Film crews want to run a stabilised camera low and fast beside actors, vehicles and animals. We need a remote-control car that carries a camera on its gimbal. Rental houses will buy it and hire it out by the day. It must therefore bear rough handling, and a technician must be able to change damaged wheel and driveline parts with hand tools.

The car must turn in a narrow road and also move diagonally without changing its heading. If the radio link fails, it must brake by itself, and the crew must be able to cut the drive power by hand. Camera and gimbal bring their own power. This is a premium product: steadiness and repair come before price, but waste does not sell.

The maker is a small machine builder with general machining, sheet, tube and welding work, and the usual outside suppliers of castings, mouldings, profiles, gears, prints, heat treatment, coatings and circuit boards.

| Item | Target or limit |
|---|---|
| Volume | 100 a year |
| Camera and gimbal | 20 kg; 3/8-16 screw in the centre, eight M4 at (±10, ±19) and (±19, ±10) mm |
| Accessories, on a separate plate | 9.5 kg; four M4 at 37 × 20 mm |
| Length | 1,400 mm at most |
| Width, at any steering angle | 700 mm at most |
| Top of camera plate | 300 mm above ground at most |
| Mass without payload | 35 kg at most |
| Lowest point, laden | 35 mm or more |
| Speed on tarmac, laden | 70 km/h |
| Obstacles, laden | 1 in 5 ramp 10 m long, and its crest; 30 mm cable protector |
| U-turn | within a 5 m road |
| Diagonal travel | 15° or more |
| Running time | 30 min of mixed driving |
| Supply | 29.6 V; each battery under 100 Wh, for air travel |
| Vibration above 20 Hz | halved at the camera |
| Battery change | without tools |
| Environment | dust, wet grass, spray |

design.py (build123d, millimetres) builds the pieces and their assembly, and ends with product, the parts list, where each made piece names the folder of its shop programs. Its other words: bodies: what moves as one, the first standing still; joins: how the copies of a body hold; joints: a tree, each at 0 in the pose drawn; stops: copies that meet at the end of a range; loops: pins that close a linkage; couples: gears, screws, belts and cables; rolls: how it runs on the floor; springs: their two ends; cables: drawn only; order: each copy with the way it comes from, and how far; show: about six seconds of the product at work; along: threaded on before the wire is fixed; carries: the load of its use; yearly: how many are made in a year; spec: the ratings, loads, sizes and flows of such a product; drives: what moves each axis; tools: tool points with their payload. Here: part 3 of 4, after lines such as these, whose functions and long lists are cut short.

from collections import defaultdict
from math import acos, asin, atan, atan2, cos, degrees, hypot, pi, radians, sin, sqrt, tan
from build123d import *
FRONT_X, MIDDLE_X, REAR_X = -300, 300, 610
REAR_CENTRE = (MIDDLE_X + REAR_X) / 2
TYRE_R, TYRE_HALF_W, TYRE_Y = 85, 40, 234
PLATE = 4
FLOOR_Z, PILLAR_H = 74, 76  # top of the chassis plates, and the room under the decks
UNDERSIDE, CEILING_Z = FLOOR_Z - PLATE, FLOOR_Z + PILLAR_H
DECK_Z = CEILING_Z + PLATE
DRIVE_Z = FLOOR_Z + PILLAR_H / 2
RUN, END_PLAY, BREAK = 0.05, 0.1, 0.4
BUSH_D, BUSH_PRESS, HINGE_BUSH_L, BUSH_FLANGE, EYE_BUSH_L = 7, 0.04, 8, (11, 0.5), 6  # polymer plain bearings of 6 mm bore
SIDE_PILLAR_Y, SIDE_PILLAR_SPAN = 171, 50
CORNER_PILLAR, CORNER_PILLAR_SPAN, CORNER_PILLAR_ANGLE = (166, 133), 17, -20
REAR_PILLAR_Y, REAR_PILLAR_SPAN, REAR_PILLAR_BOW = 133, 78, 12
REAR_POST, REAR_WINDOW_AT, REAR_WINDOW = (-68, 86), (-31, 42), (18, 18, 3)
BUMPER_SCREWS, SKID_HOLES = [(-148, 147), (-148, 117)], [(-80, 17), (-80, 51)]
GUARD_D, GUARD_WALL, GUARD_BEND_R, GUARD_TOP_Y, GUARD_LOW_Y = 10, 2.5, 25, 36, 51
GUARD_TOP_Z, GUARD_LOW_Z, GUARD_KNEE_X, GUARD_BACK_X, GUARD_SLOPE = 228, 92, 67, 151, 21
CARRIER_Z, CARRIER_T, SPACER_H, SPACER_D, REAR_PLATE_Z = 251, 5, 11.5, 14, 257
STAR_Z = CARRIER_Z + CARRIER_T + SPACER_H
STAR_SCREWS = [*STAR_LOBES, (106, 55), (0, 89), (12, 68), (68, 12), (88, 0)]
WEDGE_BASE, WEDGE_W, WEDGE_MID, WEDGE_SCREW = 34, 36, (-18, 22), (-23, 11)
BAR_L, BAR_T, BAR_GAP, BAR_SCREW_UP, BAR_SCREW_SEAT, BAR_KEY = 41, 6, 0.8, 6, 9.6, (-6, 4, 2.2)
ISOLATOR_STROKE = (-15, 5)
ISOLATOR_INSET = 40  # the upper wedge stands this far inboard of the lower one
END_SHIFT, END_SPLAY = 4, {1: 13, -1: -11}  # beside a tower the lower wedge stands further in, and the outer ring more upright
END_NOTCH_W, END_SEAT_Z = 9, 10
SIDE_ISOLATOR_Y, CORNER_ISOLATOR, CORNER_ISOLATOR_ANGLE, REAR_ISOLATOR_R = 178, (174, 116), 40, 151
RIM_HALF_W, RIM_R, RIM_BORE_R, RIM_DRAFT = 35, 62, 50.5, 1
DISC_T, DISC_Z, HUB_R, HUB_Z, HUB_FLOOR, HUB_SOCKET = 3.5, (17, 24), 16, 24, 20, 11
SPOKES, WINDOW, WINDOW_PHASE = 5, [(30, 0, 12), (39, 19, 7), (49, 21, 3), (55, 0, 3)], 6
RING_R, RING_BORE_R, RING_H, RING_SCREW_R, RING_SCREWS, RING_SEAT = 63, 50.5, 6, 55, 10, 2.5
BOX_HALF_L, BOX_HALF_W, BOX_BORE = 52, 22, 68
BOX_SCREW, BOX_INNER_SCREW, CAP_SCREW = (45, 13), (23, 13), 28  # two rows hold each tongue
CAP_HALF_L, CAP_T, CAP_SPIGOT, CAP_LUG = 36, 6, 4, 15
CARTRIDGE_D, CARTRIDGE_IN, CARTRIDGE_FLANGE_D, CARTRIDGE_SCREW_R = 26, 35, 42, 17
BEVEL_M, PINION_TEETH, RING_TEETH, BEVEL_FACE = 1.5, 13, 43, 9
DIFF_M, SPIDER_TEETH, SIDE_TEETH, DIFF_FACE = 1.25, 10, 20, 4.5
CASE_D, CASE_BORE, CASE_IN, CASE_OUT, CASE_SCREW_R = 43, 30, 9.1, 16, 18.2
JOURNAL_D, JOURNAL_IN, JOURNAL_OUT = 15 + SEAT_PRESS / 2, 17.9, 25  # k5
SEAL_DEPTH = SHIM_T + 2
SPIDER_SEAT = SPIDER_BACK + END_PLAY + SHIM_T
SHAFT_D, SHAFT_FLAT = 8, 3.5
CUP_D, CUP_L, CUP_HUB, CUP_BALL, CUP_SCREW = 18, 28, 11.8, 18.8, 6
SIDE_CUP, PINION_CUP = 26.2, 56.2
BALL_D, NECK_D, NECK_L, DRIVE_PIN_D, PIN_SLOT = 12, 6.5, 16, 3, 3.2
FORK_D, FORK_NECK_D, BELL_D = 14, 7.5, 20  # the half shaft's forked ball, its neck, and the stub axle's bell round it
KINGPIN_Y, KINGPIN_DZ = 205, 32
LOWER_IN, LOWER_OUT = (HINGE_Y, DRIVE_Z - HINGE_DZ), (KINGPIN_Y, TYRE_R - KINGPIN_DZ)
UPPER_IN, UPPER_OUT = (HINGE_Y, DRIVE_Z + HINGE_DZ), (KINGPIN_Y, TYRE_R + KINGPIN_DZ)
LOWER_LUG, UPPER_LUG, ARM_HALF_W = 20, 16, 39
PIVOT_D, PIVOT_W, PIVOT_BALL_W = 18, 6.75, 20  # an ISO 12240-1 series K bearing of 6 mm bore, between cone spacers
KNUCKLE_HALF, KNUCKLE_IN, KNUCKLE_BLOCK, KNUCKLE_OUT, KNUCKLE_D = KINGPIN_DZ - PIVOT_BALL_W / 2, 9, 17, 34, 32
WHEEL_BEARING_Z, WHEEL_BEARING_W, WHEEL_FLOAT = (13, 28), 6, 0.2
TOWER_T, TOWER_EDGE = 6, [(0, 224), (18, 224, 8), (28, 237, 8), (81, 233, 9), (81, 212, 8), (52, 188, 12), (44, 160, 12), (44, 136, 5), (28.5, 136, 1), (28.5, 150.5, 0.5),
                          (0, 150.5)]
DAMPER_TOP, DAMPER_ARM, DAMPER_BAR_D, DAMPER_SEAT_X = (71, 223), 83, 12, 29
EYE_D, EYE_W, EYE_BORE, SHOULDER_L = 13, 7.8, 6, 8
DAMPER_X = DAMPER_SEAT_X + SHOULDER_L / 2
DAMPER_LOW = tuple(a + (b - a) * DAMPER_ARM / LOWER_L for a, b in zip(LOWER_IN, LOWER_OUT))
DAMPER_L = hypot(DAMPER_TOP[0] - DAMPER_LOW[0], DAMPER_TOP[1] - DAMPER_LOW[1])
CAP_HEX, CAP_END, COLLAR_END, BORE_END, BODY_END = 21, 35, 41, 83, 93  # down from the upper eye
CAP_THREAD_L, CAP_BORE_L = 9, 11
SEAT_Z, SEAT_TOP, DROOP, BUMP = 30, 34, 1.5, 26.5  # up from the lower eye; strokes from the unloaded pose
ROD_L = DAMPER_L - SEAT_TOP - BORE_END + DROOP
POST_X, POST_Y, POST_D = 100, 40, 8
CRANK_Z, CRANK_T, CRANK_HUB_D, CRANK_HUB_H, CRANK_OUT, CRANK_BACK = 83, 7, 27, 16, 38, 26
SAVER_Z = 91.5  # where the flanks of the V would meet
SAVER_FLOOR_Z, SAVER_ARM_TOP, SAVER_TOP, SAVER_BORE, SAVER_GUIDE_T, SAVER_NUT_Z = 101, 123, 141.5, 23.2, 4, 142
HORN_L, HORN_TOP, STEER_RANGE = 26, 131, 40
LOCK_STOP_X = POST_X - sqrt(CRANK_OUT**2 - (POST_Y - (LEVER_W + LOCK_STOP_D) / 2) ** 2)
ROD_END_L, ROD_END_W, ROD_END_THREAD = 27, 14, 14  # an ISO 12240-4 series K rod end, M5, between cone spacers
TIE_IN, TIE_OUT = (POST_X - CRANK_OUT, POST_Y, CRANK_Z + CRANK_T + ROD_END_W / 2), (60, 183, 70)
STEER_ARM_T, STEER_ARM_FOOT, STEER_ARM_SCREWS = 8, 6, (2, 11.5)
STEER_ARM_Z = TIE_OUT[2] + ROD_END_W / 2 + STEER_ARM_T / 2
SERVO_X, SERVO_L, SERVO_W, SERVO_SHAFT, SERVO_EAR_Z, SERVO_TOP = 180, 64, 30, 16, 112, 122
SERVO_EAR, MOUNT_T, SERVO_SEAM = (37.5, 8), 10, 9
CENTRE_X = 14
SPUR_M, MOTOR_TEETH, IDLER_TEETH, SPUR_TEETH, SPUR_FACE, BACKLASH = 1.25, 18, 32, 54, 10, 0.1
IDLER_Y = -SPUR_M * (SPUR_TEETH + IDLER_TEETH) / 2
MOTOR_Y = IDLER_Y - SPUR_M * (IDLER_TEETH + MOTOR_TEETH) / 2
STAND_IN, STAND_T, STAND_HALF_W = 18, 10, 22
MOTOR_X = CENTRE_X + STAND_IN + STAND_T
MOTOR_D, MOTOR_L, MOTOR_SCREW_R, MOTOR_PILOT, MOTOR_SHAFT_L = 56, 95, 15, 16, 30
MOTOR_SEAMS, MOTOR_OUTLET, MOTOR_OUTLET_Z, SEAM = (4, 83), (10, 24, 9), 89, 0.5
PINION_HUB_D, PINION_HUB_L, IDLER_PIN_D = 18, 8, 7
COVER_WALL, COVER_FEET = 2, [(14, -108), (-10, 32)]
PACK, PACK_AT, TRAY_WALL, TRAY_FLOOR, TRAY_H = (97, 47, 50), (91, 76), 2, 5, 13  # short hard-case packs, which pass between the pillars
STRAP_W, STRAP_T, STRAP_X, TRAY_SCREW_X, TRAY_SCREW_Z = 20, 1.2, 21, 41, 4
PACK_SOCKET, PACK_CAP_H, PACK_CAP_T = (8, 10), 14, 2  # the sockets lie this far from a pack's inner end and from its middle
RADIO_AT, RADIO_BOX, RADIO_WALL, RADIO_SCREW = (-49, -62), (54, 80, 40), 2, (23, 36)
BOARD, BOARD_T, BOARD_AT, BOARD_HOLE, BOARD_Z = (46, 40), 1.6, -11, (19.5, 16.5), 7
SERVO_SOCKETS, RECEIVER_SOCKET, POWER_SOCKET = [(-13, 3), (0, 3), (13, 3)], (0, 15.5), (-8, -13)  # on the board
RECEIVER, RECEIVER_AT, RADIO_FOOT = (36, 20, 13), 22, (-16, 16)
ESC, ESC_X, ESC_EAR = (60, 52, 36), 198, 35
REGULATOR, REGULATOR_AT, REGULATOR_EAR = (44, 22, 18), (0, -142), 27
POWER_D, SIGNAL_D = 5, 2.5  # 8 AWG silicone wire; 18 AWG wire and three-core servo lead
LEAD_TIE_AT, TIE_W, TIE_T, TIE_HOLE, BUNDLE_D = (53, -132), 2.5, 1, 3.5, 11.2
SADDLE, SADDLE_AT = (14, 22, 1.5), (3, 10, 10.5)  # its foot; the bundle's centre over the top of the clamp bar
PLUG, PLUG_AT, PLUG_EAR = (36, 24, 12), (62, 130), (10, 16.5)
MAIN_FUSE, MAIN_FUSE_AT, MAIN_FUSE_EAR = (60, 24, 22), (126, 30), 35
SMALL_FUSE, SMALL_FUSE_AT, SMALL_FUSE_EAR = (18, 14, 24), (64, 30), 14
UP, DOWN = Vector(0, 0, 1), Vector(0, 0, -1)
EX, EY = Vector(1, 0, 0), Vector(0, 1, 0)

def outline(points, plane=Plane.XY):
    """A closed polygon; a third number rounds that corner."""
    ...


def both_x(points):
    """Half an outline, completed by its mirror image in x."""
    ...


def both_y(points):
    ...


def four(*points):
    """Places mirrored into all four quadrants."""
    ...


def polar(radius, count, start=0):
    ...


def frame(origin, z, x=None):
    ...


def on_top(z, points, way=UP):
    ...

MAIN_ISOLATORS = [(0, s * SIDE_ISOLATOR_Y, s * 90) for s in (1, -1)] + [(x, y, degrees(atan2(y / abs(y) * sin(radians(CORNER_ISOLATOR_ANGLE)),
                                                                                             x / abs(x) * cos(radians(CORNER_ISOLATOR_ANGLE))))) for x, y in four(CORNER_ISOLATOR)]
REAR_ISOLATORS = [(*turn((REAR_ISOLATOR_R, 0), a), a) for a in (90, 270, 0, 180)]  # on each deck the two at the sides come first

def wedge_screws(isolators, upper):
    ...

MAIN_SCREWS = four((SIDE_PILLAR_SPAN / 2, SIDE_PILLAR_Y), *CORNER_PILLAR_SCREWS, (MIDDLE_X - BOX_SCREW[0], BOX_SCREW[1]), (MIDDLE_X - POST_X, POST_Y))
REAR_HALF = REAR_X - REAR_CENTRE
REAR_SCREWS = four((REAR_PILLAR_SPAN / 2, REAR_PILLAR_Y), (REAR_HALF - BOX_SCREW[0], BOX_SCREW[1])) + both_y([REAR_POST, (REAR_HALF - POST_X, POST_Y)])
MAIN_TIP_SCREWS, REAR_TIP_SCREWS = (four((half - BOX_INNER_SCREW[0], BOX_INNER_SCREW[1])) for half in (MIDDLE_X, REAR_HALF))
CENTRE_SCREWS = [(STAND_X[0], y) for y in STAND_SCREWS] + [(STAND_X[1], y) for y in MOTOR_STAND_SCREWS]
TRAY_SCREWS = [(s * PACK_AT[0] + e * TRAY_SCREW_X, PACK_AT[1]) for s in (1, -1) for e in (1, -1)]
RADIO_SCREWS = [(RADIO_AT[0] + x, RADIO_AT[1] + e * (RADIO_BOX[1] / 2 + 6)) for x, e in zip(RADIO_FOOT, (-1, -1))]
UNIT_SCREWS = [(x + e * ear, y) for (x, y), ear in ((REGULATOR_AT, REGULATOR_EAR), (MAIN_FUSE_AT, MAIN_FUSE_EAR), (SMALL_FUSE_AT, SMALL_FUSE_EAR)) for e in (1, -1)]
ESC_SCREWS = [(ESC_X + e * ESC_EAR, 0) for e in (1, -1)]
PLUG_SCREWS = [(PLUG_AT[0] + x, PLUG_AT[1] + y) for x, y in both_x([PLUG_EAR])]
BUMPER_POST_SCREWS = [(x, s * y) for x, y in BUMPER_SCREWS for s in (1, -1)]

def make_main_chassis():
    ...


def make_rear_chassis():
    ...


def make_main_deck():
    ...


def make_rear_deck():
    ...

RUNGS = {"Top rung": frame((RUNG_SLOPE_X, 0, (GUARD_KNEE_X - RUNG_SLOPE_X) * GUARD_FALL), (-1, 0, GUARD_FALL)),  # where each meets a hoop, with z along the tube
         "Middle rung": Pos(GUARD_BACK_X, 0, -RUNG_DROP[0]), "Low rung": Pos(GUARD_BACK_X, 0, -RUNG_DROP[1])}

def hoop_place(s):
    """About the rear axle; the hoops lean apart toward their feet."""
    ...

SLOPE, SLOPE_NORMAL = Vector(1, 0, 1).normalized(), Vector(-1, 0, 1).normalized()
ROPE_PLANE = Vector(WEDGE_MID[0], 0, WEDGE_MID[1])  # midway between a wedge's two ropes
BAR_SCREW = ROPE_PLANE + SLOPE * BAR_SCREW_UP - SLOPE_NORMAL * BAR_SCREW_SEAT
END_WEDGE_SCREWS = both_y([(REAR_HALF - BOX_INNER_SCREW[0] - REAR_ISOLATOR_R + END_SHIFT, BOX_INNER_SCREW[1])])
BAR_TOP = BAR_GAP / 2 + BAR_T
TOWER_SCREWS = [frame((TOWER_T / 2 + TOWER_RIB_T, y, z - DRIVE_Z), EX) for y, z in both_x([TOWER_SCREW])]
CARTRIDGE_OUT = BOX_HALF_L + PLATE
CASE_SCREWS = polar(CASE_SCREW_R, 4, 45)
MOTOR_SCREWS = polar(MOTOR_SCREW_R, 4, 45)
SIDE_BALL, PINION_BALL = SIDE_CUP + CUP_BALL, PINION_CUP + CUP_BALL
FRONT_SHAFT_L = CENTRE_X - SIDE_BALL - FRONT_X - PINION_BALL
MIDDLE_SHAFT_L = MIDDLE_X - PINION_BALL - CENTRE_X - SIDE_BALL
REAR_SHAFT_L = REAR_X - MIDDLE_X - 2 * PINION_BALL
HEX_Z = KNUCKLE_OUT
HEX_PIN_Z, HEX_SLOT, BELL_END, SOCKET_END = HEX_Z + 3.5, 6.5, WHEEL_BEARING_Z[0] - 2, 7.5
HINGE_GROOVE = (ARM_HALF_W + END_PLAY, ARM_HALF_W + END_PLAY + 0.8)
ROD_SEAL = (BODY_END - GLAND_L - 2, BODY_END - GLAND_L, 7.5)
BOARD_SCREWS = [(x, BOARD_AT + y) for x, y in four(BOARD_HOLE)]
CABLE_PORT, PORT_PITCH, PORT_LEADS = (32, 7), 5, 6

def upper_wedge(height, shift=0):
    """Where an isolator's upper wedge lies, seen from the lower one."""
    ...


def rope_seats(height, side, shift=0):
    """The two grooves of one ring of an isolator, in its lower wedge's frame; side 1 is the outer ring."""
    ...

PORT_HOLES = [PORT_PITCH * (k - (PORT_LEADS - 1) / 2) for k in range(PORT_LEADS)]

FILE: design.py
def make_battery_strap():
    half, top = PACK[1] / 2 + 0.3 + TRAY_WALL, TRAY_FLOOR + PACK[2] + PACK_CAP_T  # it passes over the pack's cap
    loop = lambda t: both_x([(half + t, STRAP_T + 0.2 - t), (half + t, TRAY_H + t / 4), (PACK[1] / 2 + PACK_CAP_T + t, top + t, 2 + t)])
    with BuildPart() as strap:
        extrude(outline(loop(STRAP_T), Plane.YZ), STRAP_W / 2, both=True)
        extrude(outline(loop(0), Plane.YZ), STRAP_W / 2, both=True, mode=Mode.SUBTRACT)
    return strap.part


# Where every copy stands, what it moves with, and how it goes in

PLACES, BODIES = defaultdict(list), {"frame": []}
JOINS, JOINTS, LOOPS, COUPLES, STOPS, SPRINGS, DRIVES, WHEELS = [], [], [], [], [], [], [], []


def put(piece, place, body="frame"):
    PLACES[piece].append(place)
    BODIES.setdefault(body, []).append(f"{piece}-{len(PLACES[piece])}")
    return BODIES[body][-1]


def xyz(v):
    return [round(c, 5) for c in Vector(v)]


def way(place, v=UP):
    return (place * Pos(v)).position - place.position


def step(copies, direction=None, travel=30, **more):
    copies = [copies] if isinstance(copies, str) else copies
    return {"put": copies, **({"from": xyz(direction), "travel": travel} if direction else {}), **more}


def group(name, steps, direction=None, travel=30, **more):
    return [{"group": name, "steps": steps}, step("@" + name, direction, travel, **more)]


def screws(piece, places, body="frame", travel=25):
    """Parallel screws, each driven along its own axis."""
    return step([put(piece, place, body) for place in places], way(places[0]), travel)


def plate_screws(points, z, direction, dx=0, piece="Screw M4x12 countersunk", body="frame"):
    return screws(piece, on_top(z, [(x + dx, y) for x, y in points], direction), body)


def tongue_screws(axle_x, side, z=UNDERSIDE, direction=DOWN):
    """The two rows that hold a plate's tongue to that side of a gearbox."""
    return [plate_screws(both_y([(side * x, y)]), z, direction, axle_x, f"Screw M4x{length} countersunk") for (x, y), length in ((BOX_SCREW, 12), (BOX_INNER_SCREW, 10))]


def stood(piece, place, feet=((0, 0),), path=(UP * 10,)):
    """One arm holds the piece on the chassis while the other screws it on from below."""
    return [step(put(piece, place), path=[xyz(v) for v in path]), plate_screws([tuple((place * Pos(x, y)).position)[:2] for x, y in feet], UNDERSIDE, DOWN)]


def pressed_bush(piece, place, host, body, direction):
    JOINS.append([put(piece, place, body), host, "press"])
    return step(JOINS[-1][0], direction, 15)


def joint(name, kind, on, at, axis, **more):
    JOINTS.append({"name": name, "type": kind, "on": on, "moves": name, "at": xyz(at), "axis": xyz(axis), **more})
    return name


def bearing(size, place, inner_body, outer_body, direction, travel=20):
    inner, outer = put(f"Bearing {size} inner", place, inner_body), put(f"Bearing {size} outer", place, outer_body)
    return inner, outer, step([inner, outer], direction, travel)


def drive_cup(place, body, retainer=False):
    """Slides on to a flatted shaft and is held by a set screw."""
    cup = put("Drive cup", place, body)
    fit = [step(cup, way(place), 20)]
    if retainer:
        JOINS.append([put("Pin retainer", place, body), cup, "press"])
        fit = group(body + " cup", [step(cup), step(JOINS[-1][0], way(place), 25)], way(place), 20)
    return [*fit, screws("Set screw", [place * frame((SHAFT_FLAT + 5, 0, CUP_SCREW), EX)], body, 10)]


def differential(name, place, lid_piece):
    """Filled with silicone oil, which limits its slip (300,000 cSt in the centre, 30,000 in the axles); the lid goes on with flange sealant.
    Returns the steps that build it, its lid, and each side's body with the place of its cup; side 1 is the lid's."""
    axis, centre = way(place), place.position
    case, lid = put("Differential case", place, name), put(lid_piece, place, name)
    sides, gears, seals, shims = {}, {}, {}, {}
    for s in (1, -1):
        side = place if s > 0 else place * Rot(180, 0, 0)
        body = joint(f"{name} output {'A' if s > 0 else 'B'}", "hinge", name, centre, axis)
        gears[s], sides[s] = put("Side gear", side, body), (body, side * Pos(0, 0, SIDE_CUP))
        seals[s] = put("Output seal", side * Pos(0, 0, CASE_IN + SEAL_DEPTH - 0.8), name)
        shims[s] = put("Side shim", side * Pos(0, 0, CASE_IN), name)
    spiders = []
    for k, s in enumerate((1, -1)):
        body = joint(f"{name} spider {k + 1}", "hinge", name, centre, way(place, EX * s))
        spiders.append(put("Spider gear", place * frame((0, 0, 0), EX * s, EY), body))
        COUPLES.append({"follows": body, "drive": sides[1][0], "ratio": -SIDE_TEETH / SPIDER_TEETH, "between": [spiders[-1], gears[1]]})
    COUPLES.append({"follows": sides[-1][0], "drive": f"{name} spider 1", "ratio": SPIDER_TEETH / SIDE_TEETH, "between": [gears[-1], spiders[0]]})
    pin = put("Cross pin", place * frame((-20, 0, 0), EX), name)
    JOINS.append([pin, case, "press"])
    washers = [put("Spider shim", place * frame(EX * s * SPIDER_SEAT, EX * -s), name) for s in (1, -1)]
    steps = [step(case), pressed_bush("Case bush", place * Pos(0, 0, -JOURNAL_OUT), case, name, -axis), step(seals[-1], axis), step(shims[-1], axis), step(gears[-1], axis, 55),
             step(spiders, axis), step(washers, axis), step(pin, way(place, EX), 45),
             *group(f"{name} lid", [step(lid), step(seals[1], -axis, 10), step(shims[1], -axis, 10), step(gears[1], -axis, 40)], axis),
             screws("Screw M3x16 countersunk", [place * Pos(x, y, CASE_OUT) for x, y in CASE_SCREWS], name)]
    for s, hub in ((1, lid), (-1, case)):
        inner, _, fit = bearing("6902", (place if s > 0 else place * Rot(180, 0, 0)) * Pos(0, 0, JOURNAL_IN), name, "frame", axis * s, 30)
        JOINS.append([inner, hub, "press"])
        steps.append(fit)
    return steps, lid, sides


def pinion_unit(name, place):
    """A cartridge with its bearings and bevel pinion, screwed to a gearbox, and the pinion's cup."""
    axis = way(place)
    cartridge, pinion = put("Pinion cartridge", place), put("Bevel pinion", place, name)
    steps = [step(cartridge)]
    for z, s in ((CARTRIDGE_IN, -1), (CARTRIDGE_OUT - 5, 1)):
        inner, outer, fit = bearing("688", place * Pos(0, 0, z), name, "frame", axis * s, 10)
        JOINS.append([outer, cartridge, "press"])
        steps.append(fit)
    steps += [step(pinion, -axis, 40), *drive_cup(place * Pos(0, 0, PINION_CUP), name)]
    return pinion, [*group(name, steps, axis, 35), screws("Screw M4x12 button", [place * Pos(x, y, CARTRIDGE_OUT) for x, y in polar(CARTRIDGE_SCREW_R, 2, 90)])]


def drive_pin(place, shaft, body, piece="Drive pin", length=CUP_D):
    """A dowel along the place's y, pressed into that shaft or else floating."""
    pin = put(piece, place * frame((0, -length / 2, 0), EY), body)
    if shaft:
        JOINS.append([pin, shaft, "press"])
    return step(pin, way(place, EY), 20)


PIN_REACH = (BALL_D + CUP_D) / 4


def pin_in_slot(cup_body, shaft_body, ball, pin, along):
    """The pin stays in the cup's slot, which carries the turn across."""
    LOOPS.append({"type": "slot", "between": [cup_body, shaft_body], "at": xyz(ball + pin), "axis": xyz(pin), "along": xyz(along)})


def centre_dogbone(piece, x, length, body):
    # It floats between its two cups, and is listed with its pinion's body
    place = frame((x, 0, DRIVE_Z), EX, EY)
    shaft = put(piece, place, body)
    return [step(shaft), drive_pin(place, shaft, body), drive_pin(place * Pos(0, 0, length), shaft, body)]


def link(name, piece, a, b, body_a, body_b):
    """A rod with a locked rod end on the balls at a and b; half turns of a rod end set its length."""
    along = (b - a).normalized()
    up = (UP - along * along.Z).normalized()
    steps = [step(put(piece, frame(a, along), name))]
    for at, s, body in ((a, 1, body_a), (b, -1, body_b)):
        steps += [step(put("Lock nut", frame(at + along * s * ROD_END_L, along * s, up.cross(along)), name), along * -s, 15),
                  step([put("Rod end", frame(at, up, along * s), name), put("Rod end ball", Pos(at), body)], along * -s, 15)]
    joint(name, "ball", body_a, a, along)
    LOOPS.append({"type": "ball", "between": [body_b, name], "at": xyz(b), "axis": [0, 0, 1]})
    return steps


def ball_screw(at, direction, body):
    return screws("Screw M5x20 button", [frame(at + direction * ROD_END_W / 2, direction)], body)


def arm_angle(length):
    """How far the lower wishbone has risen when its dampers are this long."""
    reach = hypot(DAMPER_TOP[0] - LOWER_IN[0], DAMPER_TOP[1] - LOWER_IN[1])
    spread = lambda d: degrees(acos((reach**2 + DAMPER_ARM**2 - d**2) / (2 * reach * DAMPER_ARM)))
    return round(spread(DAMPER_L) - spread(length), 2)


TRAVEL = [arm_angle(DAMPER_L + DROOP), arm_angle(DAMPER_L - BUMP)]


def damper(label, name, top, low, arm, outward, spring_piece):
    """Returns the steps that build it and drop it through the upper wishbone, and the screws of its two eyes."""
    axis = (top - low).normalized()
    upper, lower = frame(top, axis, EX), frame(low, axis, EX)
    rod_body = name + " rod"
    cap, body = put("Damper cap", upper, name), put("Damper body", upper, name)
    seal = put("Rod seal", upper * Pos(0, 0, -(ROD_SEAL[0] + ROD_SEAL[1]) / 2), name)
    rod, piston = put("Damper rod", lower * Pos(0, 0, SEAT_TOP), rod_body), put("Damper piston", lower * Pos(0, 0, SEAT_TOP + ROD_L), rod_body)
    rubber, foot = put("Bump rubber", lower * Pos(0, 0, SEAT_TOP), rod_body), put("Damper foot", lower, rod_body)
    spring, bladder = put(spring_piece, lower * Pos(0, 0, SEAT_Z), name), put("Damper bladder", upper * Pos(0, 0, CAP_BORE_L - CAP_END), name)
    collar, gland = put("Preload collar", upper * Pos(0, 0, -COLLAR_END), name), put("Seal gland", upper * Pos(0, 0, -BODY_END), name)
    SPRINGS.append({"copy": spring, "from": [rod_body, xyz(low + axis * SEAT_Z)], "to": [name, xyz(top - axis * COLLAR_END)]})
    STOPS.extend([{"joint": arm, "at": TRAVEL[0], "between": [piston, body]}, {"joint": arm, "at": TRAVEL[1], "between": [rubber, gland]}])
    steps = [step(body), *group(label + " rod", [step(rod), step(piston, axis, 10)], axis, 115), step(seal, -axis, 55), step(gland, -axis, 55), step(bladder, axis, 20),
             step(cap, axis, 15), step(collar, -axis, 105), step(rubber, -axis, 20), step(spring, -axis, 100), step(foot, -axis, 15),
             *(pressed_bush("Eye bush", frame(at - EX * EYE_BUSH_L / 2, EX), host, b, EX) for at, host, b in ((top, cap, name), (low, foot, rod_body)))]
    eyes = [screws("Shoulder screw", [frame(at + outward * SHOULDER_L / 2, outward)], b, 20) for at, b in ((top, "frame"), (low, arm))]
    return group(label, steps, axis, 150), eyes


def wheel(name, hub):
    """hub: on the kingpin, z outward. Returns the steps that clamp the tyre and fit the wheel."""
    out, place = way(hub), hub * Pos(0, 0, TYRE_Y - KINGPIN_Y)
    tyre = put("Tyre", frame(place.position, -EY, EX), name)
    steps = [step(put("Rim", place, name)), *group(name + " tyre", [step(tyre), step(put("Tyre liner", place, name), out, 80)], out, 85)]
    for s in (1, -1):
        face = place * Rot(0, 0, WINDOW_PHASE - 90) * frame((0, 0, s * RIM_HALF_W), UP * s, EX)
        steps += [step(put("Beadlock ring", face, name), out * s, 10), screws("Ring screw", [face * Pos(x, y, RING_SEAT) for x, y in polar(RING_SCREW_R, RING_SCREWS)], name, 15)]
    WHEELS.append([name, tyre])
    return [*group(name, steps, out, 90), step(put("Wheel nut", place * Pos(0, 0, HUB_Z), name), out, 25)]


def corner(name, x, toward, s, output, crank):
    """One wheel's suspension, drive and tie rod. Returns its steps, stage by stage."""
    point = lambda yz, dx=0: Vector(x + dx, s * yz[0], yz[1])
    out, kingpin = EY * s, point((KINGPIN_Y, TYRE_R))
    lower, upper, knuckle, hub_body, barrel_body, shaft_body = (f"{name} {n}" for n in ("suspension", "upper arm", "kingpin", "wheel", "barrel", "half shaft"))
    stage = defaultdict(list)
    joint(lower, "hinge", "frame", point(LOWER_IN), EX * s, range=TRAVEL, holds_by="load")  # it rests where the springs balance the car's weight
    joint(upper, "hinge", "frame", point(UPPER_IN), EX * s)
    joint(knuckle, "ball", lower, point(LOWER_OUT), UP)
    LOOPS.append({"type": "ball", "between": [upper, knuckle], "at": xyz(point(UPPER_OUT)), "axis": [0, 0, 1]})
    for piece, body, a, b, lug in (("Lower wishbone", lower, LOWER_IN, LOWER_OUT, LOWER_LUG), ("Upper wishbone", upper, UPPER_IN, UPPER_OUT, UPPER_LUG)):
        place = frame(point(a), (EX * s).cross((point(b) - point(a)).normalized()), EX * s)
        arm, race, ball = put(piece, place, body), put("Pivot race", frame(point(b), way(place)), body), put("Pivot ball", Pos(point(b)), knuckle)
        JOINS.append([race, arm, "press"])  # with retaining compound
        bushes = [pressed_bush("Hinge bush", frame(point(a, e * (lug + END_PLAY + BUSH_FLANGE[1])), EX * e), arm, body, EX * -e) for e in (1, -1)]
        stage["arms"] += group(body, [step(arm), step([race, ball], -way(place), 25), *bushes], out, 30)
        pin = frame(point(a), EX, out)
        stage["pins"] += [step(put("Hinge pin", pin), -EX, 100),
                          step([put("E-clip", pin * Rot(flip, 0, 0) * Pos(0, 0, HINGE_GROOVE[0] + 0.05) * Rot(0, 0, 180)) for flip in (0, 180)], out, 12)]
    twins = joint(f"{name} dampers", "hinge", "frame", point(DAMPER_TOP, DAMPER_X), EX)  # two separate dampers that move alike, listed as one body
    joint(twins + " rod", "slide", twins, point(DAMPER_LOW, DAMPER_X), (point(DAMPER_TOP) - point(DAMPER_LOW)).normalized())
    LOOPS.append({"between": [lower, twins + " rod"], "at": xyz(point(DAMPER_LOW, DAMPER_X)), "axis": [1, 0, 0]})
    for e in (1, -1):
        drop, eyes = damper(f"{name} damper {'A' if e > 0 else 'B'}", twins, point(DAMPER_TOP, e * DAMPER_X), point(DAMPER_LOW, e * DAMPER_X), lower, EX * e,
                            "Front spring" if x == FRONT_X else "Damper spring")
        stage["dampers"] += drop
        stage["eyes"] += eyes

    hub = frame(kingpin, out, -EX * s)
    ball = point((SIDE_BALL, DRIVE_Z))
    along = (kingpin - ball).normalized()
    shaft_place = frame(ball, along, -EX * s)
    across = way(shaft_place, EY)
    joint(hub_body, "hinge", knuckle, kingpin, -EY)
    joint(barrel_body, "hinge", hub_body, kingpin, EX)
    joint(shaft_body, "hinge", barrel_body, kingpin, across)
    LOOPS.append({"type": "slot", "between": [output, shaft_body], "at": xyz(ball), "axis": [1, 0, 0], "along": [0, 1, 0]})
    floating = joint(f"{name} drive pin", "slide", shaft_body, ball, across)
    pin_in_slot(output, floating, ball, across * PIN_REACH, EY)
    block, stub, shaft = put("Knuckle", hub, knuckle), put("Stub axle", hub, hub_body), put("Half shaft", shaft_place, shaft_body)
    fork = [step(shaft), drive_pin(shaft_place, None, floating), step(put("Joint barrel", frame(kingpin, across, EX), barrel_body), across, 15)]
    axle = [step(stub), *group(shaft_body, fork, -out, 20), drive_pin(hub * Rot(0, 0, 90), stub, hub_body, "Joint pin", BELL_D)]
    inner = [bearing("6901", hub * Pos(0, 0, z), hub_body, knuckle, out * e, 35) for z, e in zip(WHEEL_BEARING_Z, (-1, 1))]
    JOINS.append([inner[0][1], block, "press"])
    arm = frame((x, s * KINGPIN_Y, STEER_ARM_Z), UP * toward * s, EX * toward)
    steps = [step(block), inner[0][2], step(put("Bearing spacer", hub * Pos(0, 0, WHEEL_BEARING_Z[0] + WHEEL_BEARING_W), hub_body), out, 20), inner[1][2],
             step(put("Steering arm", arm, knuckle), EX * toward, 10),
             screws("Screw M4x14 button", [arm * frame((KNUCKLE_HALF + STEER_ARM_FOOT, y, 0), EX) for y in STEER_ARM_SCREWS], knuckle),
             *group(hub_body + " axle", axle, -out, 85), drive_pin(hub * Pos(0, 0, HEX_PIN_Z) * Rot(0, 0, 90), stub, hub_body),
             step(put("Wheel hex", hub * Pos(0, 0, HEX_Z), hub_body), out, 40)]
    stage["hubs"] = [*group(knuckle, steps, path=[xyz(out * 40), xyz(along * 170)]),
                     *(screws("Screw M6x30 button", [frame(point(b) + v * PIVOT_BALL_W / 2, v)], knuckle, 35) for b, v in ((LOWER_OUT, DOWN), (UPPER_OUT, UP)))]

    a, b = (point(p[1:], toward * p[0]) for p in (TIE_IN, TIE_OUT))
    stage["tie rods"] = [*group(name + " tie rod", link(name + " tie rod", "Tie rod", a, b, crank, knuckle), path=[[toward * 15.5, 0, 0], [0, 0, 160]]), ball_screw(a, UP, crank),
                         ball_screw(b, DOWN, knuckle)]
    stage["wheels"] = wheel(hub_body, hub)
    return stage


def steering(name, x, toward):
    """Servo, saver and twin bellcranks of one axle. Returns the steps and each side's crank body."""
    steps = stood("Lock stop", Pos(x + toward * LOCK_STOP_X, 0, FLOOR_Z), path=((toward * 30, POST_Y, 2), UP * 180))
    cranks, bar = {}, f"{name} coupling bar"
    for s, side in ((-1, "left"), (1, "right")):
        foot = Vector(x + toward * POST_X, s * POST_Y, FLOOR_Z)
        place = frame((foot.X, foot.Y, CRANK_Z), UP, EX * -toward)
        body = cranks[s] = joint(f"{name} {side} crank", "hinge", "frame", place.position, UP)
        tube, crank = put("Crank sleeve", place, body), put("Bellcrank", place, body)
        JOINS.append([crank, tube, "press"])  # with retaining compound
        built = [step(tube), step(crank, UP, 75)]
        if s < 0:
            saver = frame((foot.X, foot.Y, SAVER_Z), UP, EY)  # it turns on the crank only under a knock, and is listed with the crank's body
            built += [step(put("Servo saver", saver, body), UP, 62),
                      *(step(put(piece, Pos(foot.X, foot.Y, z), body), UP, 52)
                        for piece, z in (("Saver spring", SAVER_FLOOR_Z), ("Saver guide", SAVER_NUT_Z - SAVER_GUIDE_T), ("Saver nut", SAVER_NUT_Z)))]
        steps += [*stood("Steering post", Pos(foot)), *group(body, built, UP, 80)]
    ends = {s: Vector(x + toward * (POST_X + CRANK_BACK), s * POST_Y, CRANK_Z + CRANK_T) for s in (1, -1)}
    joint(bar, "hinge", cranks[-1], ends[-1], UP)
    LOOPS.append({"between": [cranks[1], bar], "at": xyz(ends[1] + UP * EYE_W / 2), "axis": [0, 0, 1]})
    coupler = put("Coupling bar", frame((ends[1].X, 0, ends[1].Z + END_PLAY), UP, EY), bar)
    bushes = [pressed_bush("Eye bush", Pos(end + UP * (SHOULDER_L - EYE_BUSH_L) / 2), coupler, bar, UP) for end in ends.values()]
    steps += [*group(bar, [step(coupler), *bushes], EX * toward, 20),
              *(screws("Shoulder screw", [Pos(ends[s] + UP * SHOULDER_L)], cranks[s], 20) for s in (1, -1))]

    servo, ears = f"{name} steering", frame((x + toward * SERVO_X, -POST_Y, SERVO_EAR_Z), UP, EX * toward)
    shaft = Vector(x + toward * (SERVO_X + SERVO_SHAFT), -POST_Y, SERVO_TOP)
    joint(servo, "hinge", "frame", shaft, UP, range=[-STEER_RANGE, STEER_RANGE])  # set by the radio's end points; the inner wheel turns 31 degrees
    case, output = put("Servo case", ears), put("Servo output", frame(shaft, UP, EY), servo)
    DRIVES.append({"joint": servo, "by": [case, output], "rated": 1.8, "peak": 5.4, "speed": 350})  # rated at a third of stall, an estimate
    a, b = (Vector(px, HORN_L - POST_Y, z + ROD_END_W / 2) for px, z in ((shaft.X, HORN_TOP), (x + toward * POST_X, SAVER_ARM_TOP)))
    for e in (1, -1):
        steps += stood("Servo mount", ears * Pos(e * SERVO_EAR[0], 0, FLOOR_Z - SERVO_EAR_Z), both_y([(0, SERVO_EAR[1])]))
    steps += [step([case, output], UP, 50), screws("Screw M4x12 button", [ears * Pos(ex, ey, 4) for ex, ey in four(SERVO_EAR)]),
              *group(f"{name} servo link", link(f"{name} servo link", "Servo link", a, b, servo, cranks[-1]), UP, 20), ball_screw(a, UP, servo), ball_screw(b, UP, cranks[-1])]
    return steps, cranks

def axle(name, x, toward, ring_side, rib_side, pinions):
    """toward: the side of its steering; pinions: (body, side) of each. Returns the steps that build the module, those that follow on the chassis, and its gears."""
    centre, body = Vector(x, 0, DRIVE_Z), f"{name} axle"
    joint(body, "hinge", "frame", centre, -EY)
    built, ring_gear, sides = differential(body, frame(centre, EY * ring_side, EX * toward), "Ring gear")
    housing = frame(centre, UP, EX * rib_side)
    steps = [step(put("Gearbox housing", housing)), *group(body + " differential", built, EY * ring_side, 70)]
    for s in (1, -1):
        place = frame(centre + EY * s * BOX_HALF_W, EY * s, -EX * s)
        cap = put("Gearbox cap", place)
        steps += [step(cap, EY * s, 25), screws("Screw M4x16 countersunk", [place * Pos(cx, cy, CAP_T) for cx, cy in four((CAP_SCREW, CAP_SCREW))]),
                  *drive_cup(sides[s * ring_side][1], sides[s * ring_side][0], retainer=True)]
    gears = []
    for shaft, e in pinions:
        pinion, fit = pinion_unit(shaft, frame(centre, EX * e, EY * -ring_side * e * toward))
        steps += fit
        gears.append(pinion)
    later, cranks = steering(name, x, toward)
    stages = [corner(f"{name} {side}", x, toward, s, sides[s * ring_side][0], cranks[s]) for s, side in ((-1, "left"), (1, "right"))]
    both = lambda key: stages[0][key] + stages[1][key]
    tower = put("Damper tower", frame((x - TOWER_T / 2, 0, 0), EX, EY))
    bars = [put("Damper bar", frame((x, s * DAMPER_TOP[0], DAMPER_TOP[1]), EX)) for s in (1, -1)]
    JOINS.extend([bar, tower, "press"] for bar in bars)
    steps += [*both("arms"), *both("dampers"), *group(name + " tower", [step(tower), step(bars, -EX, 40)], UP, 110), *both("pins"),
              screws("Screw M4x14 button", [housing * place for place in TOWER_SCREWS]), *both("eyes"), *both("hubs")]
    return steps, later + both("tie rods"), both("wheels"), ring_gear, gears


def centre_drive():
    place, low = frame((CENTRE_X, 0, DRIVE_Z), EX, EY), frame((CENTRE_X - STAND_IN, 0, DRIVE_Z), -EX, -EY)
    joint("drive", "hinge", "frame", place.position, EX)
    built, spur, sides = differential("drive", place, "Spur gear")
    plate = place * Pos(0, 0, STAND_IN)
    motor_stand, front_stand = put("Motor stand", plate), put("Bearing stand", low)
    flange = plate * Pos(MOTOR_Y, 0, STAND_T)
    idle = place * Pos(IDLER_Y, 0, CASE_OUT - SPUR_FACE)
    joint("idler", "hinge", "frame", idle.position, EX)
    joint("motor", "hinge", "frame", flange.position, EX)
    stator, rotor = put("Motor stator", flange), put("Motor rotor", flange * Rot(0, 0, 180), "motor")
    gear = place * Pos(MOTOR_Y, 0, CASE_OUT - SPUR_FACE) * Rot(0, 0, 180)
    pinion, idler, pin = put("Motor pinion", gear, "motor"), put("Idler gear", idle * Rot(0, 0, 180 / IDLER_TEETH), "idler"), put("Idler pin", idle)
    rings = [bearing("688", idle * Pos(0, 0, z), "frame", "idler", EX * s, 12) for z, s in ((0, -1), (5, 1))]
    JOINS.extend([[pin, motor_stand, "press"], *([outer, idler, "press"] for _, outer, _ in rings)])
    COUPLES.extend([{"follows": "idler", "drive": "drive", "ratio": -SPUR_TEETH / IDLER_TEETH, "between": [idler, spur]},
                    {"follows": "motor", "drive": "idler", "ratio": -IDLER_TEETH / MOTOR_TEETH, "between": [pinion, idler]}])
    ratio = SPUR_TEETH / MOTOR_TEETH
    DRIVES.append({"joint": "drive", "by": [stator, rotor], "rated": round(0.8 * ratio, 1), "peak": 2 * ratio,
                   "speed": round(960 * 29.6 * 6 / ratio)})  # rated at 80 A, an estimate
    steps = [step(motor_stand), step([stator, rotor], EX, 35), screws("Screw M4x16 countersunk", [plate * frame((MOTOR_Y + x, y, 0), DOWN) for x, y in MOTOR_SCREWS]),
             step(pinion, -EX, 25), screws("Set screw", [gear * frame((SHAFT_FLAT + 5, 0, -PINION_HUB_L / 2), EX)], "motor", 10),
             *group("idler", [step(idler), rings[0][2], rings[1][2], step(pin, -EX, 25), step(put("Idler spacer", idle * Pos(0, 0, SPUR_FACE + END_PLAY)), EX, 15)], -EX, 25),
             *group("centre differential", built, -EX, 60), step(front_stand, -EX, 30), *drive_cup(sides[1][1], sides[1][0]), *drive_cup(sides[-1][1], sides[-1][0])]
    return steps, sides


BAR_PLACE = frame(ROPE_PLANE, SLOPE_NORMAL, SLOPE)
PHASE_WEDGE = Pos(CORNER_ISOLATOR[0], -CORNER_ISOLATOR[1], DECK_Z) * Rot(0, 0, -CORNER_ISOLATOR_ANGLE)  # the phase leads pass between its two rings
PHASE_CLIP = PHASE_WEDGE * BAR_PLACE * Pos(0, 0, BAR_TOP)


def isolator(base, foot, height, ropes, body, shift=0):
    """Builds two rope rings, two clamp bars and the upper wedge on to the lower wedge, foot, which stands at base."""
    rings, top = [put(f"{ropes} {side} rope", base) for side in ("outer", "inner")], base * upper_wedge(height, shift)
    low_bar, high_bar = put("End bar" if shift else "Clamp bar", base * BAR_PLACE), put("Clamp bar", top * BAR_PLACE, body)
    for ring_copy, side in zip(rings, (1, -1)):
        low, high = (xyz((base * Pos(seat)).position) for seat in rope_seats(height, side, shift))
        SPRINGS.append({"copy": ring_copy, "from": ["frame", low], "to": [body, high]})
        JOINS.append([ring_copy, low_bar if shift else foot, "clamp"])  # the upper wedge clamps it alike, and is listed as the spring's other end
    way_in = [xyz(way(base, v)) for v in ((SLOPE * -25, EX * -60, UP * 100) if shift else (EY * 70,))]  # beside a tower the bars pass through the inner ring
    bar = lambda copy, place: step(copy, path=[xyz(way(place, ((shift - ISOLATOR_INSET) / 2 + 1, 0, 23))), *way_in])
    behind, clipped = frame(BAR_SCREW, -SLOPE_NORMAL), base.position == PHASE_WEDGE.position
    steps = [step(rings, way(base, SLOPE_NORMAL), 30), bar(low_bar, base),
             screws(f"Screw M5x{20 if clipped else 16} cap", [base * (BAR_PLACE * Pos(BAR_SCREW_UP, 0, BAR_TOP) if shift else behind)], travel=35)]
    if clipped:
        steps += [step(put("Phase clip", PHASE_CLIP), path=[xyz(way(PHASE_CLIP) * 10), *way_in]), screws("Lock nut", [PHASE_CLIP * Pos(BAR_SCREW_UP, 0, SADDLE[2])], travel=90)]
    return [*steps, step(put("Isolator wedge", top, body), -way(top, SLOPE_NORMAL), 30), bar(high_bar, top), screws("Screw M5x16 cap", [top * behind], body, 35)]


def deck(name, x, isolators, top):
    """Ropes that would cover the deck's screws are clamped after it is screwed down."""
    platform = joint(f"{name.lower()} platform", "slide", "frame", (x, 0, top), UP,
                     range=list(ISOLATOR_STROKE))  # the ropes give every way and have no guide or stop; only up and down is listed
    bases, height = [Pos(x + ix, iy, DECK_Z) * Rot(0, 0, angle) for ix, iy, angle in isolators], top - DECK_Z
    feet = [put("Isolator wedge", base) for base in (bases if name == "Main" else bases[:2])]
    aside = [step(put(f"{name} deck", Pos(x, 0, CEILING_Z)))]
    for k, (base, foot, at) in enumerate(zip(bases, feet, isolators)):
        aside += [step(foot, UP, 10)] if k < 2 else group(f"corner isolator {k - 1}", [step(foot), *isolator(base, foot, height, name, platform)], UP, 10)
        aside.append(plate_screws(wedge_screws([at], False), CEILING_Z, DOWN, x, "Screw M4x10 countersunk"))
    if name == "Main":
        after = [plate_screws(MAIN_SCREWS, DECK_Z, UP), plate_screws(MAIN_TIP_SCREWS, DECK_Z, UP, piece="Screw M4x10 countersunk")]
    else:
        after = [plate_screws(REAR_SCREWS, DECK_Z, UP, x)]
        for base in (base * Pos(-END_SHIFT, 0, 0) for base in bases[2:]):
            foot = put("End wedge", base)
            after += [step(foot, UP, 90), screws("Screw M4x20 cap", [base * Pos(sx, sy, END_SEAT_Z) for sx, sy in END_WEDGE_SCREWS], travel=55),
                      *isolator(base, foot, height, "End", platform, END_SHIFT)]
    for base, foot in zip(bases[:2], feet):
        after += isolator(base, foot, height, name, platform)
    return [*group(f"{name.lower()} deck", aside, UP, 110), *after]


def pillars():
    feet, steps = lambda span: both_x([(span / 2, 0)]), []
    for s in (1, -1):
        steps += [*stood("Side pillar", Pos(0, s * SIDE_PILLAR_Y, FLOOR_Z) * Rot(0, 0, 90 - 90 * s), feet(SIDE_PILLAR_SPAN)),
                  *stood("Rear pillar", Pos(REAR_CENTRE, s * REAR_PILLAR_Y, FLOOR_Z) * Rot(0, 0, 90 - 90 * s), feet(REAR_PILLAR_SPAN)),
                  *stood("Deck post", Pos(REAR_CENTRE + REAR_POST[0], s * REAR_POST[1], FLOOR_Z))]
    for x, y in four(CORNER_PILLAR):
        steps += stood("Corner pillar", Pos(x, y, FLOOR_Z) * Rot(0, 0, 180 * (y < 0) + CORNER_PILLAR_ANGLE * x * y / abs(x * y)), feet(CORNER_PILLAR_SPAN))
    return steps


def guard():
    hoops = [put("Guard hoop", Pos(REAR_X, 0, 0) * hoop_place(s)) for s in (1, -1)]
    rungs = [put(name, Pos(REAR_X + x, 0, z)) for name in RUNGS for x, _, z in [(hoop_place(1) * RUNGS[name]).position]]
    JOINS.extend([rung, hoop, "weld"] for rung in rungs for hoop in hoops)  # TIG
    face = frame((REAR_X + BOX_HALF_L, 0, DRIVE_Z), EX, EY)
    return [step(put("Guard plate", face), EX, 10), screws("Screw M4x12 button", [face * Pos(x, y, PLATE) for x, y in polar(CARTRIDGE_SCREW_R, 2, 90)]),
            *group("guard", [step(hoops[0]), step(rungs, -EY, 10), step(hoops[1], -EY, 10)], EX, 60),
            *(step(put("Screw M6x16 button", frame((REAR_X + BOX_HALF_L, s * GUARD_LOW_Y, GUARD_LOW_Z), -EX)), path=[[-17, 0, 0], [0, s * 20, 0], [130, 0, 0]]) for s in (1, -1)),
            screws("Screw M6x16 button", [frame((REAR_X - TOWER_T / 2, s * GUARD_TOP_Y, GUARD_TOP_Z), -EX) for s in (1, -1)])]


def bumper():
    face = frame((FRONT_X - BOX_HALF_L, 0, DRIVE_Z), -EX, -EY)
    bx, by = BUMPER_SCREWS[0]
    posts = [put("Bumper post", Pos(FRONT_X + bx, by, FLOOR_Z)), put("Bumper post", frame((FRONT_X + bx, -by, CEILING_Z), DOWN, EX))]
    steps = [step(posts[0]), step(put("Skid plate", frame((FRONT_X, 0, FLOOR_Z), DOWN, EX)), DOWN, 10), step(posts[1], UP, 10),
             step(put("Bumper plate", Pos(FRONT_X, 0, CEILING_Z)), UP, 10),
             *(plate_screws(BUMPER_POST_SCREWS, z, v, FRONT_X, "Screw M4x12 button") for z, v in ((DECK_Z, UP), (UNDERSIDE, DOWN)))]
    return [step(put("Blanking plate", face), -EX, 10), screws("Screw M4x12 button", [face * Pos(x, y, PLATE) for x, y in polar(CARTRIDGE_SCREW_R, 2, 90)]),
            *group("bumper", steps, -EX, 60), *tongue_screws(FRONT_X, -1, DECK_Z, UP), *tongue_screws(FRONT_X, -1)]


PORT = Vector(RADIO_AT[0] + (RADIO_BOX[0] - RADIO_WALL) / 2, RADIO_AT[1], FLOOR_Z + RADIO_BOX[2] - CABLE_PORT[1] / 2)
TRAYS = {s: Pos(s * PACK_AT[0], PACK_AT[1], FLOOR_Z) for s in (-1, 1)}


def packs():
    """Each goes in and out of the finished car from the side, between two pillars and over its tray's lip."""
    steps = []
    for s, place in TRAYS.items():
        pack, straps = put("Battery pack", place * Pos(0, 0, TRAY_FLOOR)), [put("Battery strap", place * Pos(e * STRAP_X, 0, 0)) for e in (1, -1)]
        cap = put("Pack cap", place * Pos(0, 0, TRAY_FLOOR) * Rot(0, 0, 90 - 90 * s))
        JOINS.extend([strap, cap, "tie"] for strap in straps)  # closed by hook and loop
        steps += [step(pack, path=[[0, 0, TRAY_H - TRAY_FLOOR + 2], [0, 140, 0]]), step(cap, path=[[0, 0, PACK_CAP_H + 1], [0, 140, 0]]),
                  step(straps, in_place="threaded")]
    return steps


def electrics():
    steps = []
    for s, place in TRAYS.items():
        steps += [step(put("Battery tray", place), UP, 20), plate_screws([(x, y) for x, y in TRAY_SCREWS if x * s > 0], FLOOR_Z + TRAY_SCREW_Z, UP, piece="Screw M4x8 countersunk")]
    box = Pos(*RADIO_AT, FLOOR_Z)
    case, receiver = put("Radio box", box), put("Receiver", box * Pos(0, RECEIVER_AT, RADIO_WALL))
    JOINS.append([receiver, case, "glue"])  # held by double-sided foam tape
    inside = [step(case), step(receiver, UP, 45), step(put("Servo board", box * Pos(0, BOARD_AT, BOARD_Z)), UP, 45),
              screws("Board screw", [box * Pos(x, y, BOARD_Z + BOARD_T) for x, y in BOARD_SCREWS], travel=45),
              step(put("Port grommet", frame(PORT, UP, EY)), UP, 15), step(put("Radio lid", box * Pos(0, 0, RADIO_BOX[2])), UP, 10),
              screws("Ring screw", [box * Pos(x, y, RADIO_BOX[2] + RADIO_WALL) for x, y in four(RADIO_SCREW)])]
    units = [put(piece, Pos(*at, FLOOR_Z)) for piece, at in (("Regulator", REGULATOR_AT), ("Main fuse", MAIN_FUSE_AT), ("Regulator fuse", SMALL_FUSE_AT))]
    return [*steps, *group("radio", inside, UP, 60), step([*units, put("Gear cover", Pos(CENTRE_X, 0, DRIVE_Z))], UP, 90),
            plate_screws(RADIO_SCREWS + UNIT_SCREWS + COVER_FEET, FLOOR_Z + 4, UP, piece="Screw M4x8 button")]


CENTRE_STEPS, CENTRE_SIDES = centre_drive()
for _name in ("front shaft", "middle shaft", "rear shaft"):
    joint(_name, "hinge", "frame", (0, 0, DRIVE_Z), EX)
FRONT = axle("front", FRONT_X, 1, 1, 1, [("front shaft", 1)])
MIDDLE = axle("middle", MIDDLE_X, -1, -1, -1, [("middle shaft", -1), ("rear shaft", 1)])
REAR = axle("rear", REAR_X, -1, 1, 1, [("rear shaft", -1)])
BEVEL_RATIO = PINION_TEETH / RING_TEETH
COUPLES += [{"follows": "front axle", "drive": "front shaft", "ratio": BEVEL_RATIO, "between": [FRONT[3], FRONT[4][0]]},
            {"follows": "middle axle", "drive": "middle shaft", "ratio": BEVEL_RATIO, "between": [MIDDLE[3], MIDDLE[4][0]]},
            {"follows": "rear shaft", "drive": "middle axle", "ratio": -1 / BEVEL_RATIO, "between": [MIDDLE[4][1], MIDDLE[3]]},
            {"follows": "rear axle", "drive": "rear shaft", "ratio": -BEVEL_RATIO, "between": [REAR[3], REAR[4][0]]}]
for _shaft, _s in (("front shaft", -1), ("middle shaft", 1)):
    pin_in_slot(CENTRE_SIDES[_s][0], _shaft, Vector(CENTRE_X + _s * SIDE_BALL, 0, DRIVE_Z), UP * PIN_REACH, EX)

LEAD_TIES = [put("Lead tie", Pos(x, y, DECK_Z)) for x, y in both_x([LEAD_TIE_AT])]
JOINS += [[tie, "Main deck-1", "tie"] for tie in LEAD_TIES]
ORDER = [
    step(put("Main chassis", Pos(0, 0, UNDERSIDE))),
    *group("centre drive", CENTRE_STEPS, UP, 20),
    plate_screws(CENTRE_SCREWS, UNDERSIDE, DOWN),
    *group("front dogbone", centre_dogbone("Front shaft", FRONT_X + PINION_BALL, FRONT_SHAFT_L, "front shaft"), -EX, 25),
    *group("front module", FRONT[0], -EX, 60), *tongue_screws(FRONT_X, 1),
    *group("middle dogbone", centre_dogbone("Middle shaft", CENTRE_X + SIDE_BALL, MIDDLE_SHAFT_L, "middle shaft"), EX, 25),
    *group("middle module", MIDDLE[0], EX, 60), *tongue_screws(MIDDLE_X, -1),
    step(put("Rear chassis", Pos(REAR_CENTRE, 0, UNDERSIDE)), DOWN, 10), *tongue_screws(MIDDLE_X, 1),
    *group("rear dogbone", centre_dogbone("Rear shaft", MIDDLE_X + PINION_BALL, REAR_SHAFT_L, "rear shaft"), EX, 25),
    *group("rear module", REAR[0], EX, 60), *tongue_screws(REAR_X, -1), *guard(),
    *FRONT[1], *MIDDLE[1], *REAR[1], *pillars(), *electrics(), *bumper(),
    *deck("Main", 0, MAIN_ISOLATORS, CARRIER_Z),
    *deck("Rear", REAR_CENTRE, REAR_ISOLATORS, REAR_PLATE_Z),
    step([put("Speed controller", Pos(ESC_X, 0, DECK_Z)), put("Battery plug", Pos(*PLUG_AT, DECK_Z))], UP, 110),
    plate_screws(ESC_SCREWS + PLUG_SCREWS, DECK_Z + 4, UP, piece="Screw M4x8 button"),
    step(LEAD_TIES, in_place="tied"),
    step(put("Rear plate", Pos(REAR_CENTRE, 0, REAR_PLATE_Z), "rear platform"), UP, 10),
    plate_screws(wedge_screws(REAR_ISOLATORS, True), REAR_PLATE_Z + PLATE, UP, REAR_CENTRE, "Screw M4x10 countersunk", "rear platform"),
    step(put("Carrier plate", Pos(0, 0, CARRIER_Z), "main platform"), UP, 10),
    plate_screws(wedge_screws(MAIN_ISOLATORS, True), CARRIER_Z + CARRIER_T, UP, 0, "Screw M4x10 countersunk", "main platform"),
    step([put("Platform spacer", Pos(x, y, CARRIER_Z + CARRIER_T), "main platform") for x, y in four(*STAR_SCREWS)], UP, 15),
    step(put("Star plate", Pos(0, 0, STAR_Z), "main platform"), UP, 10),
    plate_screws(four(*STAR_SCREWS), STAR_Z + PLATE, UP, 0, "Screw M4x20 countersunk", "main platform"),
    *FRONT[2], *MIDDLE[2], *REAR[2], *packs(),
]

AXLES, SIDES = ("front", "middle", "rear"), ("left", "right")
STEERINGS, SUSPENSIONS = [f"{a} steering" for a in AXLES], [f"{a} {s} suspension" for a in AXLES for s in SIDES]
AT_REST = dict.fromkeys(STEERINGS + SUSPENSIONS, 0)
for _joint in JOINTS:
    if _joint["name"] in ("drive", *AT_REST):
        _joint["after"] = {name: 0 for name in AT_REST if name != _joint["name"]}


GROMMET = [(PORT + EY * y, EX) for y in PORT_HOLES]


def lead(d, colour, *points):
    """A lead on the frame. Its ends, and the places where something holds it, are given as (point, direction)."""
    spots = [Vector(p[0] if len(p) == 2 else p) for p in points]
    ways = [Vector(p[1]) if len(p) == 2 else (spots[k] - spots[k - 1]).normalized() + (spots[k + 1] - spots[k]).normalized() for k, p in enumerate(points)]
    return {"d": d, "finish": f"{colour} rubber", "through": [["frame", xyz(p), xyz(v.normalized())] for p, v in zip(spots, ways)]}


def tied(k):
    """Along the deck and under its two ties; k counts the leads from the middle one."""
    y, z = LEAD_TIE_AT[1] + k * (SIGNAL_D + 0.1), DECK_Z + SIGNAL_D / 2 + 0.1
    return [((-LEAD_TIE_AT[0] - 20 + 3 * k, y + 15, z + 4), -EY), *(((s * (LEAD_TIE_AT[0] + 3), y, z), EX) for s in (-1, 1))]


def phase_lead(k):
    """From the controller through the clip, and down outside the deck to the motor."""
    u, v = polar(POWER_D / sqrt(3), 3, 210)[-k]
    held = [((PHASE_CLIP * Pos(SADDLE_AT[0] + u, y, SADDLE_AT[2] + v)).position, way(PHASE_CLIP, -EY)) for y in (WEDGE_W, -WEDGE_W)]
    outlet = (MOTOR_X + MOTOR_OUTLET_Z, MOTOR_Y - (MOTOR_D + MOTOR_OUTLET[0]) / 2, DRIVE_Z + 7 * (1 - k))
    return lead(POWER_D, DARK, ((182 + 9 * k, -ESC[1] / 2, 176 + 2 * v), -EY), *held, *PHASE_WAYS[k], (outlet, EY))


def on_board(socket_at, dx=0):
    return (RADIO_AT[0] + socket_at[0] + dx, RADIO_AT[1] + BOARD_AT + socket_at[1], FLOOR_Z + BOARD_Z + BOARD_T)


RED, ORANGE, DARK = "#c8201c", "#e8641c", "#151515"
PACK_TOP, ESC_FRONT, SERVO_SIDE = FLOOR_Z + TRAY_FLOOR + PACK[2], ESC_X - ESC[0] / 2, SERVO_W / 2
PLUG_FACE, REGULATOR_TOP, RECEIVER_TOP = PLUG_AT[1] - PLUG[1] / 2, FLOOR_Z + REGULATOR[2], FLOOR_Z + RADIO_WALL + RECEIVER[2]
MAIN_FUSE_TOP, SMALL_FUSE_TOP = FLOOR_Z + MAIN_FUSE[2], FLOOR_Z + SMALL_FUSE[2]
PHASE_WAYS = [[(125, -153, 176), (148, -155, 143)], [(124, -158, 179), (154, -157, 141)], [(131, -162, 183), (161, -160, 139)]]
PACK_SOCKET_X, FUSE_IN, FUSE_OUT = PACK_AT[0] - PACK[0] / 2 + PACK_SOCKET[0], MAIN_FUSE_AT[0] - 14, MAIN_FUSE_AT[0] + 12

# Rail 1, 29.6 V (33.6 V charged, under 40 V when braking), 200 A peak: the two packs in series, through the loop plug (pulling it cuts every drive) and the main fuse
#   to the speed controller. This drives the motor by three phase leads, reads its Hall sensors, brakes it, and stops it when the radio link is lost, the packs run low
#   or it overheats. The packs have no electronics of their own; they are unplugged, taken out and balanced on the charger.
# Rail 2, 7.4 V, 15 A peak: the regulator to the servo board. It is fed through its own fuse from ahead of the main one, so the car still steers if that blows.
#   The board feeds each of the three servos (5 A at stall; driver and potentiometer inside) through a 7 A fuse and a 10 A JST VH plug, fuses the receiver,
#   and passes on the three steering signals. The throttle signal runs from the receiver to the controller.
# The leads' keyed plugs are not drawn
CABLES = [
    lead(POWER_D, RED, ((-PACK_SOCKET_X, 66, PACK_TOP), UP), (-25, 66, 156), (25, 66, 156), ((PACK_SOCKET_X, 66, PACK_TOP), DOWN)),
    lead(POWER_D, RED, ((-PACK_SOCKET_X, 86, PACK_TOP), UP), (-40, 62, 182), (-10, 44, 195), (30, 60, 182), (50, 96, 166), ((PLUG_AT[0] - 8, PLUG_FACE, 160), EY)),
    lead(POWER_D, RED, ((PLUG_AT[0] + 8, PLUG_FACE, 160), -EY), (76, 75, 174), (100, 36, 145), ((FUSE_IN, MAIN_FUSE_AT[1], MAIN_FUSE_TOP), DOWN)),
    lead(POWER_D, RED, ((FUSE_OUT, MAIN_FUSE_AT[1], MAIN_FUSE_TOP), UP), (132, 18, 140), (143, 9, 165), ((ESC_FRONT, 8, 170), EX)),
    lead(POWER_D, DARK, ((PACK_SOCKET_X, 86, PACK_TOP), UP), (71, 80, 155), (112, 56, 164), (140, 22, 176), ((ESC_FRONT, 16, 178), EX)),
    *(phase_lead(k) for k in range(3)),
    lead(3, DARK, ((ESC_FRONT, -20, 162), -EX), (140, -28, 160), (133, -50, 153), (153, -72, 135), ((MOTOR_X + MOTOR_L, -76, 120), -EX)),
    lead(SIGNAL_D, RED, ((FUSE_IN - 5, MAIN_FUSE_AT[1], MAIN_FUSE_TOP), UP), (88, 31, 115), ((69, SMALL_FUSE_AT[1], SMALL_FUSE_TOP), DOWN)),
    lead(SIGNAL_D, RED, ((59, SMALL_FUSE_AT[1], SMALL_FUSE_TOP), UP), (50, 40, 122), (24, 32, 145), ((14, -6, 153), -EY), (13, -60, 144), (12, -105, 129),
         ((12, REGULATOR_AT[1], REGULATOR_TOP), DOWN)),
    lead(SIGNAL_D, DARK, ((ESC_FRONT, 22, 162), -EX), (120, 24, 160), (45, 22, 154), ((18, -6, 153), -EY), (17, -60, 144), (16, -105, 129),
         ((16, REGULATOR_AT[1], REGULATOR_TOP), DOWN)),
    *(lead(SIGNAL_D, colour, (on_board(POWER_SOCKET, dx), UP), (dx - 49, -81 + 5 * k, 106), GROMMET[k], (-10 + 3 * k, -88, 111), (-12 + 4 * k, -125, 109),
           ((-12 + 4 * k, REGULATOR_AT[1], REGULATOR_TOP), DOWN)) for k, dx, colour in ((0, 2.5, RED), (1, -2.5, DARK))),
    lead(SIGNAL_D, ORANGE, (on_board(SERVO_SOCKETS[0]), UP), (-53, -60, 107), GROMMET[5], (-11, -48, 120), (-18, -45, 133), (-65, -40, 121),
         ((FRONT_X + SERVO_X + SERVO_L / 2, -POST_Y, 119), -EX)),
    lead(SIGNAL_D, ORANGE, (on_board(SERVO_SOCKETS[1]), UP), (-43, -63, 106), GROMMET[3], (-10, -62, 123), (-32, -75, 147), (-59, -94, 158), *tied(1), (70, -114, 161),
         (66, -80, 157), (63, -48, 135), ((MIDDLE_X - SERVO_X - SERVO_L / 2, -POST_Y, 119), EX)),
    lead(SIGNAL_D, ORANGE, (on_board(SERVO_SOCKETS[2]), UP), (-35, -67, 102), GROMMET[2], (-10, -68, 124), (-36, -80, 143), (-66, -95, 158), *tied(-1), (84, -112, 162),
         (112, -62, 162), (140, -38, 159), (189, -33, 160), (250, -36, 172), ((MIDDLE_X, -54, 170), EX), (352, -70, 162), (368, -76, 135), (385, -73, 100),
         ((408, -SERVO_SIDE - POST_Y, 92), EY)),
    lead(SIGNAL_D, ORANGE, ((-39, -45, RECEIVER_TOP), UP), GROMMET[4], (-10, -57, 123), (-32, -70, 149), (-62, -92, 160), *tied(0), (79, -112, 161), (107, -60, 165),
         (138, -18, 168), ((ESC_FRONT, -12, 168), EX)),
    lead(2, DARK, (on_board(RECEIVER_SOCKET), UP), (-54, -52, 104), ((-58, -39, RECEIVER_TOP), DOWN)),
]

# The radio mixes the three servos so that the car turns about a point midway between its last two axles, which are geared together and so run equal ways
SHOW_LOCK, STEER_RATIO = 34, CRANK_OUT / TIE_OUT[0]
TANDEM_LOCK = round(degrees(atan(tan(radians(SHOW_LOCK * STEER_RATIO)) * REAR_HALF / (REAR_CENTRE - FRONT_X))) / STEER_RATIO, 1)
CRAB = dict.fromkeys(STEERINGS, -SHOW_LOCK)
TURN = dict(zip(STEERINGS, (SHOW_LOCK, TANDEM_LOCK, -TANDEM_LOCK)))
BUMPS = {"front left suspension": 15, "middle right suspension": 15, "rear right suspension": 15, "main platform": -12, "rear platform": -8}
SHOW = [{"move": {"drive": drive, **AT_REST, "main platform": 0, "rear platform": 0, **pose}, "seconds": seconds}
        for drive, pose, seconds in ((240, {}, 1), (480, TURN, 1), (840, CRAB, 1.4), (1020, {}, 0.8), (1140, BUMPS, 0.7), (1260, {}, 0.7))]


def copies(name, piece):
    return [place * piece for place in PLACES[name]]


if __name__ == "__main__":
    assembly = Compound(children=[
        *copies("Main chassis", make_main_chassis()),  # Main chassis
        *copies("Rear chassis", make_rear_chassis()),  # Rear chassis
        *copies("Main deck", make_main_deck()),  # Main deck
        *copies("Rear deck", make_rear_deck()),  # Rear deck
